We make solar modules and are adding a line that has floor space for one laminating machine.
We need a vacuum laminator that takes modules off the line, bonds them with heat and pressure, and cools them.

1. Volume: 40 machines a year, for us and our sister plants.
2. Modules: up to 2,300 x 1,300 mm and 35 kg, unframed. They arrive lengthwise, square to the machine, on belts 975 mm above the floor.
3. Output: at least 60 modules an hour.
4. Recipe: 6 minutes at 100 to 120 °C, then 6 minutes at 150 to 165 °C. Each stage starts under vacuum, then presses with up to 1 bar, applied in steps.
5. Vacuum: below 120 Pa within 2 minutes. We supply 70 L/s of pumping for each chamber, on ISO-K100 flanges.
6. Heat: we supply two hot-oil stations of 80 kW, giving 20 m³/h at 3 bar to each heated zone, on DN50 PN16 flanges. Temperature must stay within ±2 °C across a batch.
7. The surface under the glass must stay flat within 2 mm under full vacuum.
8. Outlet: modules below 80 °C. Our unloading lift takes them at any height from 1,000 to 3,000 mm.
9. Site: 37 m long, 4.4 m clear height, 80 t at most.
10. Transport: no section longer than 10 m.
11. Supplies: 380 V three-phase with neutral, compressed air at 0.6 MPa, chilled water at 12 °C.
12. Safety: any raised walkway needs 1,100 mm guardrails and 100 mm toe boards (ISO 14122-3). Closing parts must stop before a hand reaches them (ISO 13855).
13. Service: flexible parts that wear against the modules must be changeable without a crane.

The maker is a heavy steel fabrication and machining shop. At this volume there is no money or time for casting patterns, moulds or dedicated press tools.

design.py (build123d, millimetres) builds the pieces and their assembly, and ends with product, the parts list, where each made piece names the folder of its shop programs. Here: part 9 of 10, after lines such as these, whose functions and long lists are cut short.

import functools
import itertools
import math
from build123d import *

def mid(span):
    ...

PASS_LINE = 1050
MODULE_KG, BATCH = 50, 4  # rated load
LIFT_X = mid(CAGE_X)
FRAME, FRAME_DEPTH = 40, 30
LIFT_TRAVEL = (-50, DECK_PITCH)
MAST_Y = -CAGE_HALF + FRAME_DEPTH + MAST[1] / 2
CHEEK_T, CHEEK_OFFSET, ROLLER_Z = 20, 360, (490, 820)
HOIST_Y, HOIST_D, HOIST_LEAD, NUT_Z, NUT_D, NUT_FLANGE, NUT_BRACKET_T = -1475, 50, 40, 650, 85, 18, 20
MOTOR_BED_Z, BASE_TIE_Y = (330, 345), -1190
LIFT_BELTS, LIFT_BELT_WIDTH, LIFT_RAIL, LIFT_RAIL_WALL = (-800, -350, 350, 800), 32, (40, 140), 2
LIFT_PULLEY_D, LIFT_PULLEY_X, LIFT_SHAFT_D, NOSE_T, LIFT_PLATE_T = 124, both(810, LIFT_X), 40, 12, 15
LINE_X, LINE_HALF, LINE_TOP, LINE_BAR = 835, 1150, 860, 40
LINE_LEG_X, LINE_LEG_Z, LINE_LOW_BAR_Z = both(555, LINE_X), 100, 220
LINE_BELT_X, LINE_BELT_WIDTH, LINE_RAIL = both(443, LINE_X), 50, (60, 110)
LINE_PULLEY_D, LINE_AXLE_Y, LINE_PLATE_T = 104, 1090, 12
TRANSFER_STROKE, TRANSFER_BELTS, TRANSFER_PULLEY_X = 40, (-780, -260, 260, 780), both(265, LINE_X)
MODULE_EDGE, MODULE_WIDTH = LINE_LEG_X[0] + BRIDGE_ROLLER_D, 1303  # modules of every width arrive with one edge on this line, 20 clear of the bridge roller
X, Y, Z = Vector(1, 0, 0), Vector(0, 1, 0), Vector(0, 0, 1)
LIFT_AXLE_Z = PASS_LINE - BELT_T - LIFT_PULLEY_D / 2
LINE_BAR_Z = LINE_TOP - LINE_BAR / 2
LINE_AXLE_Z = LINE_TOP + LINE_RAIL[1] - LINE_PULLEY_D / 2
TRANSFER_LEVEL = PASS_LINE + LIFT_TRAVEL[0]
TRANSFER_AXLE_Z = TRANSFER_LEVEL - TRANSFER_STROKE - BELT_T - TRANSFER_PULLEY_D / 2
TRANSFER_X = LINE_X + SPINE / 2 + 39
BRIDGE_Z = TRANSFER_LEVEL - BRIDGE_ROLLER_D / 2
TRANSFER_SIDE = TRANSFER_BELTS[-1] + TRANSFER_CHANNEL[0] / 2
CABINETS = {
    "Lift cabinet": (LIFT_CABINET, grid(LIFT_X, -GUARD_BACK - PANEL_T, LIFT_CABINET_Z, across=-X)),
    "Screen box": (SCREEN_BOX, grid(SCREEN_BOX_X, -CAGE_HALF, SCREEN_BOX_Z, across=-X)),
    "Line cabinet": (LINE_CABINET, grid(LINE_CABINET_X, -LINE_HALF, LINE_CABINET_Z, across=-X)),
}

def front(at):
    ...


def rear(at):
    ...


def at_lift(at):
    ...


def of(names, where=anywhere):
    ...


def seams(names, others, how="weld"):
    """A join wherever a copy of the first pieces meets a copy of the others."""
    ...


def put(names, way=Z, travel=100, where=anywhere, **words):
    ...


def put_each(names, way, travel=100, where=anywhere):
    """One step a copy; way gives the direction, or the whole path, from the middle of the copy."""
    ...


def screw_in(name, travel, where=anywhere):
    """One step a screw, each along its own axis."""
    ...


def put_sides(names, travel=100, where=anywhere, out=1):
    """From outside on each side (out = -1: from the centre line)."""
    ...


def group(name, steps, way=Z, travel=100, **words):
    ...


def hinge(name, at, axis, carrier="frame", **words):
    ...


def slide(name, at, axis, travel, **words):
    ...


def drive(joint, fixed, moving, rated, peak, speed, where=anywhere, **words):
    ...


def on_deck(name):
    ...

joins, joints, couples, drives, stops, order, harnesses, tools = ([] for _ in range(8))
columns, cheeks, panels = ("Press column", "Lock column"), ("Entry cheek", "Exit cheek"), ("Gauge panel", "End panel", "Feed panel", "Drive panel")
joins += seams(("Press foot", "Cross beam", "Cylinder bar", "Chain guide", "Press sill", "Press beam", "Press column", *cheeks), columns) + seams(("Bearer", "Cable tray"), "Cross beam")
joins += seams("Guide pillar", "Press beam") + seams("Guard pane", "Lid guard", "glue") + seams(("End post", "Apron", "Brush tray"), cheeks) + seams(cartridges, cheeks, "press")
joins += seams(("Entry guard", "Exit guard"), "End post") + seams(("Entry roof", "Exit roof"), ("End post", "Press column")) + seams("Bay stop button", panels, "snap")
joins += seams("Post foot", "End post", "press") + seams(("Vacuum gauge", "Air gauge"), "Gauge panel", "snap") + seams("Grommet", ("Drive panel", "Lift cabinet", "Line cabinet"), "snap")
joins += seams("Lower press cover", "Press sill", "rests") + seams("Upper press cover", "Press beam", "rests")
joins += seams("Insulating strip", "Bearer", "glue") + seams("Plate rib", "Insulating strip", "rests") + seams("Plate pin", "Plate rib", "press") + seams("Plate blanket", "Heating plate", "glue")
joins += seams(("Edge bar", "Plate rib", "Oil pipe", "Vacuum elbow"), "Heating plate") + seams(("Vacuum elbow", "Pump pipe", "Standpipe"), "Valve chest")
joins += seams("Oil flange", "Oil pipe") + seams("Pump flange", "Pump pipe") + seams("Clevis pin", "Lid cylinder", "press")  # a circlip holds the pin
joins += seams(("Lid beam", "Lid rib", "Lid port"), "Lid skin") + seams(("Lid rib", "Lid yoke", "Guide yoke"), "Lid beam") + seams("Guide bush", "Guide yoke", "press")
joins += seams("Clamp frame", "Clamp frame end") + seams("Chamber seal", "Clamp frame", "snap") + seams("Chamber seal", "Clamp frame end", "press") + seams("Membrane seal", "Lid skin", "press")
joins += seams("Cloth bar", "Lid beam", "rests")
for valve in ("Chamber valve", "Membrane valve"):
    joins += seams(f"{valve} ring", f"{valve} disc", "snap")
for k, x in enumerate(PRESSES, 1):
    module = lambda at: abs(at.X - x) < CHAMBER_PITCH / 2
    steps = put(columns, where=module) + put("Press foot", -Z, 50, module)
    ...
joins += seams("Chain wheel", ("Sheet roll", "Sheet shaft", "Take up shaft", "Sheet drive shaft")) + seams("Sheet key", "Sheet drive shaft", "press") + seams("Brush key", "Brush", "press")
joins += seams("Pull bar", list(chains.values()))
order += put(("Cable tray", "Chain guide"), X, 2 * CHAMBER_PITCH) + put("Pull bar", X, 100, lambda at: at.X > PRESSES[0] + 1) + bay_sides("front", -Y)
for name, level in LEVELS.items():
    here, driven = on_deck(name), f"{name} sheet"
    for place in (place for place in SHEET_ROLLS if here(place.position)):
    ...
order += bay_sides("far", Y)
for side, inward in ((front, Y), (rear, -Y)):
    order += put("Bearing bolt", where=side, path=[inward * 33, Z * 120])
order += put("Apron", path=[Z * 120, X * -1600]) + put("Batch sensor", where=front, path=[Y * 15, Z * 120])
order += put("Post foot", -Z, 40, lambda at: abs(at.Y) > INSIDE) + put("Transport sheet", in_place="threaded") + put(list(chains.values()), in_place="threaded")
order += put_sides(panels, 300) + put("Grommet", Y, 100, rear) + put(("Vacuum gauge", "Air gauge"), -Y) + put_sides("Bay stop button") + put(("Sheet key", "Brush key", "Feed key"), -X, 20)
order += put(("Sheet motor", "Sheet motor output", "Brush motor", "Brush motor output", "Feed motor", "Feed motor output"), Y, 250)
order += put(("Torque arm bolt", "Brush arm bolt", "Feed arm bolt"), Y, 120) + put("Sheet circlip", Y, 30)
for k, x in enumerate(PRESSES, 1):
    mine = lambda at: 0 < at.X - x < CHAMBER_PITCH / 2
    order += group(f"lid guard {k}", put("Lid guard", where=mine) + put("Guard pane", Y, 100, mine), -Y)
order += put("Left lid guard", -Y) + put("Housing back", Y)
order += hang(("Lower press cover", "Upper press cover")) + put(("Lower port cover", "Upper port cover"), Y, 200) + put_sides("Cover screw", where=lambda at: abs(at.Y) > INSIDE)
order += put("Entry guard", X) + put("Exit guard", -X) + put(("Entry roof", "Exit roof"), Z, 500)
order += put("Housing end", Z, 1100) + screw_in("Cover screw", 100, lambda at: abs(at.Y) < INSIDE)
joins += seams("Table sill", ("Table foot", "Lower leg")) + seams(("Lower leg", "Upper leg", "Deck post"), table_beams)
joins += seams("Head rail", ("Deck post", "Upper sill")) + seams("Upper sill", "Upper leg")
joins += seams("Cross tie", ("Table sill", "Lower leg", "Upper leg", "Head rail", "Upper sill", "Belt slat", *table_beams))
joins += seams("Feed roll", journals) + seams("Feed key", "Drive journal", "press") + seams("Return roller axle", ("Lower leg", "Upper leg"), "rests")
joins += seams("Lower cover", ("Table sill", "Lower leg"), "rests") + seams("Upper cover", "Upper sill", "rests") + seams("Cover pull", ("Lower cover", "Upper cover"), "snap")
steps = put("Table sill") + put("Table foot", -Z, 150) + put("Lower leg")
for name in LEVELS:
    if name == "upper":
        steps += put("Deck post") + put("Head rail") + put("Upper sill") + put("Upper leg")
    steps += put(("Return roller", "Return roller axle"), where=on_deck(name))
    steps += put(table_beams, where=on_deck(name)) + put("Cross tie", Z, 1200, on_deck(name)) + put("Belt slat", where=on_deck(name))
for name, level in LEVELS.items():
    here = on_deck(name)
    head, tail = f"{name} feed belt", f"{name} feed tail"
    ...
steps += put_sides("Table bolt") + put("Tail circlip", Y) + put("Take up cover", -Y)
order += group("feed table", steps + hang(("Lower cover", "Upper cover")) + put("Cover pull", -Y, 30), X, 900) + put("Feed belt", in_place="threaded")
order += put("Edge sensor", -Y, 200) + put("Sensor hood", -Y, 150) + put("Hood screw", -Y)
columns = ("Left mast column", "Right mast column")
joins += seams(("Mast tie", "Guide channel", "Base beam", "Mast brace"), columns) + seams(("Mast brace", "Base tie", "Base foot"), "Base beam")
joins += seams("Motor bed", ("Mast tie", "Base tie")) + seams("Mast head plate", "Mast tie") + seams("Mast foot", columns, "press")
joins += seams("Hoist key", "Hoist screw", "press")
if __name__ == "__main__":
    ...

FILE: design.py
    joins += seams(("Guide roller", "Fork", "Fork brace", "Carriage tie"), "Carriage cheek") + seams(("Fork brace", "Lift belt rail"), "Fork")
    joins += seams("Nut bracket", "Carriage tie") + seams("Lift bearing plate", "Lift belt rail")
    joins += seams("Lift key", "Lift shaft", "press") + seams("Chain trough", "Mast tie") + seams("Chain bracket", "Carriage tie")
    joints += [slide("lift", (LIFT_X, MAST_Y, mid(ROLLER_Z)), Z, LIFT_TRAVEL), hinge("hoist", (LIFT_X, HOIST_Y, MOTOR_BED_Z[1]), -Z), hinge("lift belts", (LIFT_PULLEY_X[0], 0, LIFT_AXLE_Z), -Y, "lift")]
    stops += [{"joint": "lift", "at": end, "between": ["Carriage cheek-1", buffer]} for end, buffer in zip(LIFT_TRAVEL, ("Buffer-1", "Buffer-3"))]
    couples += [{"follows": "hoist", "drive": "lift", "ratio": 360 / HOIST_LEAD, "between": ["Hoist screw-1", "Hoist nut-1"], "unit": True}]
    for k, y in enumerate(LIFT_BELTS, 1):
        joints += [hinge(f"lift idler {k}", (LIFT_PULLEY_X[1], y, LIFT_AXLE_Z), -Y, "lift")]
        couples += [{"follows": f"lift idler {k}", "drive": "lift belts", "between": [f"Lift idler-{k}", f"Lift pulley-{k}"], "belt": f"Lift belt-{k}"}]
    drives += [drive("lift", "Hoist motor", "Hoist motor output", 4500, 8000, 400, brake=True), drive("lift belts", "Lift belt motor", "Lift belt motor output", 38, 70, 210)]
    tools += [{"on": "Lift belt rail-2", "at": (LIFT_X, 0, PASS_LINE), "payload_kg": MODULE_KG}]
    steps = put(columns) + put("Mast tie", Y, 100, on_deck("lower")) + put(("Guide channel", "Chain trough"), Y) + put("Base beam", Y) + put("Base tie") + put("Mast brace", Y + Z) + put("Motor bed")
    steps += put(("Hoist motor", "Hoist motor output"), -Z, 300) + put("Hoist bolt", -Z, 300, lambda at: at.Z < MOTOR_BED_Z[0])
    order += group("mast", steps + put(("Base foot", "Mast foot"), -Z, 150), Z, 3000)
    steps = put("Carriage cheek") + put("Carriage tie", -Y) + put("Chain bracket", -Y) + put("Fork") + put("Fork brace", -Z) + put("Nut bracket", Y) + put_each("Guide roller", lambda at: X * (at.X - LIFT_X))
    steps += put("Lift belt rail") + put_sides("Lift bearing plate") + put(("Hoist screw", "Hoist nut"), -Z, 2200) + put("Hoist nut bolt", -Z, 50)
    order += group("carriage", steps + put("Hoist bearing", -Z, 250, on_deck("lower")) + put("Hoist key", -Y, 20), Z, 2600)
    order += put("Hoist bolt", where=lambda at: MOTOR_BED_Z[1] < at.Z < NUT_Z, path=[Z * 60, Y * 300]) + put("Hoist circlip", path=[Z * -100, Y * -300])
    steps = put("Mast tie", where=on_deck("upper")) + put("Mast head plate", Y) + put("Hoist bearing", -Z, 60, on_deck("upper")) + put("Hoist bolt", -Z, 40, on_deck("upper"))
    order += group("mast head", steps)
    order += put("Lift pulley", Z, 150) + put("Nose nut bar", X) + put("Nose plate", -Y) + put("Nose screw", -Y, 70) + put(("Lift idler", "Nose axle"), Y, 70)
    order += put("Lift shaft", Y, 2000) + put("Lift set screw") + put_sides("Lift bearing", 150) + put_sides("Lift bearing bolt", 40) + put("Lift belt", in_place="threaded")
    order += put("Lift key", -X, 20) + put(("Lift belt motor", "Lift belt motor output"), -Y, 150) + put("Lift arm bolt", -Y, 70) + put("Limit switch", -X, 30) + put("Photocell", -Z)
    order += put("Energy chain", path=[Z * 650, Y * 110, X * 900]) + put("Chain screw", path=[X * 20, Y * 200])
    order += put_each("Buffer", lambda at: [Z * math.copysign(22, NUT_Z - at.Z), X * math.copysign(60, LIFT_X - at.X), Y * -200])

    # lift cage; its guards are fixed, and come off with a key
    side_stiles, end_stiles = ("Outer stile", "Inner stile"), ("Low stile", "High stile", "Low mullion", "High mullion")
    joins += seams("Cage foot", "Cage post", "press") + seams(("Side cleat", "End cleat", "Rear mesh", "Inner mesh"), "Cage post") + seams("Rear mesh", "Cage side rail")
    joins += [join for join in seams("Cage side rail", "Cage post") if join[0] in of("Cage side rail", rear)]
    joins += seams(side_stiles, ("Cage side rail", "Front mesh", "Cage crossbar", "Screen box plate")) + seams(end_stiles, ("Cage end rail", "Low mesh", "High mesh"))
    steps = put("Cage post") + put("Side cleat", -Y) + put("End cleat", X) + put("Cage side rail", Y, 100, rear) + put("Rear mesh", Y) + put("Inner mesh", -X)
    order += group("cage", steps + put("Cage foot", -Z), Z, 3000) + put("Upper mast panel", -Y)
    order += group("lift cabinet", put("Lower mast panel") + put("Lift cabinet", -Y) + put("Lift mounting plate", -Y, 350) + put(("Din rail", "Earth stud"), -Y, 350, at_lift), -Y) + put("Panel screw", -Y)
    steps = put("Cage side rail", where=front) + put(side_stiles, -Y) + put(("Cage crossbar", "Screen box plate"), -Y) + put("Front mesh", Y)
    order += group("front guard", steps + put("Screen box", -Y), -Y, 400)
    for name, here in (("Low", lambda at: at.Z < PASS_LINE), ("High", lambda at: at.Z > PASS_LINE)):
        order += group(f"{name.lower()} end guard", put("Cage end rail", where=here) + put((f"{name} stile", f"{name} mullion"), X) + put(f"{name} mesh", X), X)
    order += put("Guard screw", -Y, 60, lambda at: at.X < -FRAME_DEPTH) + put("Guard screw", X, 60, lambda at: at.X > -FRAME_DEPTH)

    # line conveyor
    joins += seams("Line leg", ("Line end bar", "Line rear bar", "Line low bar", "Line side bar")) + seams("Line cross bar", "Line side bar")
    joins += seams("Bridge bracket", ("Line end bar", "Line rear bar")) + seams("Transfer channel", "Transfer beam")
    joins += seams("Line foot", "Line leg", "press") + seams("Line key", "Line shaft", "press")
    joins += seams("Transfer bush", "Transfer channel", "press") + seams("Transfer key", "Transfer shaft", "press") + seams("Bridge roller axle", "Bridge bracket", "rests")
    joins += seams("Spine cap", "Line spine", "glue") + seams("Line duct", "Line end bar", "glue") + seams("Line riser duct", "Line leg", "glue")
    joints += [hinge("line belts", (LINE_X, -LINE_AXLE_Y, LINE_AXLE_Z), X), hinge("bridge roller", (LINE_LEG_X[0], 0, BRIDGE_Z), -Y),
               slide("transfer lift", (TRANSFER_X, 0, LINE_BAR_Z), Z, (0, TRANSFER_STROKE)), hinge("transfer belts", (TRANSFER_PULLEY_X[1], 0, TRANSFER_AXLE_Z), -Y, "transfer lift")]
    stops += [{"joint": "transfer lift", "at": end, "between": ["Transfer cylinder rod-1", "Transfer cylinder-1"]} for end in (0, TRANSFER_STROKE)]
    for k, x in enumerate(LINE_BELT_X, 1):
        joints += [hinge(f"line idler {k}", (x, LINE_AXLE_Y, LINE_AXLE_Z), X)]
        couples += [{"follows": f"line idler {k}", "drive": "line belts", "between": [f"Line idler-{k}", f"Line pulley-{k}"], "belt": f"Line belt-{k}"}]
    for k, y in enumerate(TRANSFER_BELTS, 1):
        joints += [hinge(f"transfer idler {k}", (TRANSFER_PULLEY_X[0], y, TRANSFER_AXLE_Z), -Y, "transfer lift")]
        couples += [{"follows": f"transfer idler {k}", "drive": "transfer belts", "between": [f"Transfer idler-{k}", f"Transfer pulley-{k}"], "belt": f"Transfer belt-{k}"}]
    drives += [drive("line belts", "Line motor", "Line motor output", 25, 45, 336), drive("transfer lift", "Transfer cylinder", "Transfer cylinder rod", 1870, 2490, 100),
               drive("transfer belts", "Transfer motor", "Transfer motor output", 4, 8, 500)]
    tools += [{"on": "Transfer channel-2", "at": (MODULE_EDGE + MODULE_WIDTH / 2, 0, TRANSFER_LEVEL - TRANSFER_STROKE), "payload_kg": MODULE_KG}]
    order += group("stand", put("Stand post") + put("Stand plate", -Z) + put("Stand plate screw", -Z), Z, 1200)
    steps = put("Line leg") + put("Line low bar", -Z, 400) + put(("Line end bar", "Line rear bar")) + put("Line side bar", X) + put("Line cross bar")
    order += group("line frame", steps + put("Bridge bracket") + put("Line foot", -Z), Z, 1200) + screw_in("Stand screw", 80)
    in_stand = lambda at: abs(at.X - LINE_X) < 1
    order += put("Line spine") + put("Stand brace", X) + screw_in("Profile screw", 60, in_stand) + put("Spine cap", -Y)
    for k, out in enumerate((-X, X), 1):
        here = lambda at: (at.X - LINE_X) * out.X > 0
        steps = put("Line belt rail", where=here) + put(("Line bearing plate", "Line idler plate"), -out, 40, here) + put(("Line idler", "Line idler axle"), out, 120, here)
        steps += put("Line idler nut", -out, 30, here) + put("Line outer plate", out, 40, here) + put("Rail bolt", -out, 100, here)
        order += group(f"line rail {k}", steps + put("Line bearing", -out, 40, here) + put("Line bearing bolt", -out, 40, here), Z, 200)
    order += screw_in("Profile screw", 60, lambda at: not in_stand(at)) + put("Photocell bracket", X) + screw_in("Toe screw", 30) + put("Line photocell")
    order += put(("Line duct", "Line riser duct"), -Y) + put("Line pulley", Z, 150)
    order += put("Line shaft", X, 1200) + put("Line set screw", Z, 80, lambda at: at.Y < -TRANSFER_SIDE)
    order += put("Line key", -Y, 20) + put(("Line motor", "Line motor output"), X, 150) + put("Line arm bolt", X, 40) + put("Line belt", in_place="threaded")
    order += put(("Bridge roller", "Bridge roller axle")) + put(("Transfer cylinder", "Transfer cylinder rod"), Z, 300) + put("Transfer cylinder bolt", X, 120)
    steps = put("Transfer beam") + put("Transfer channel") + put_sides("Transfer bush") + put("Transfer pulley") + put("Transfer shaft", Y, 1800)
    steps += put(("Transfer idler", "Transfer axle"), -X) + put("Transfer idler nut", -Y, 30)
    steps += put("Transfer key", X, 20) + put(("Transfer motor", "Transfer motor output"), Y) + put("Transfer arm bolt", Y, 40) + put("Line set screw", Z, 60, lambda at: at.Y > -TRANSFER_SIDE)
    order += group("transfer", steps + put("Transfer belt", in_place="threaded"), Z, 400) + put("Transfer beam bolt")

    # cabinets and consoles; boxes, mounting plate, rails and console backs are screwed on, and ring nuts hold buttons and glands
    doors = [f"{name} door" for name in CABINETS]
    joins += seams("Lift cabinet", "Lower mast panel") + seams("Screen box", "Screen box plate") + seams("Hinge fixed leaf", list(CABINETS)) + seams("Hinge door leaf", doors)
    joins += seams(("Door latch", "Lift screen", "Push button", "Stop button", "Console screen"), (*doors, "Console front"), "snap")
    joins += seams(("Cabinet fan", "Cable gland"), (*CABINETS, "Console back"), "snap")
    joins += seams("Console plinth", ("Console base", "Console side")) + seams("Console side", ("Console front", "Console back"))
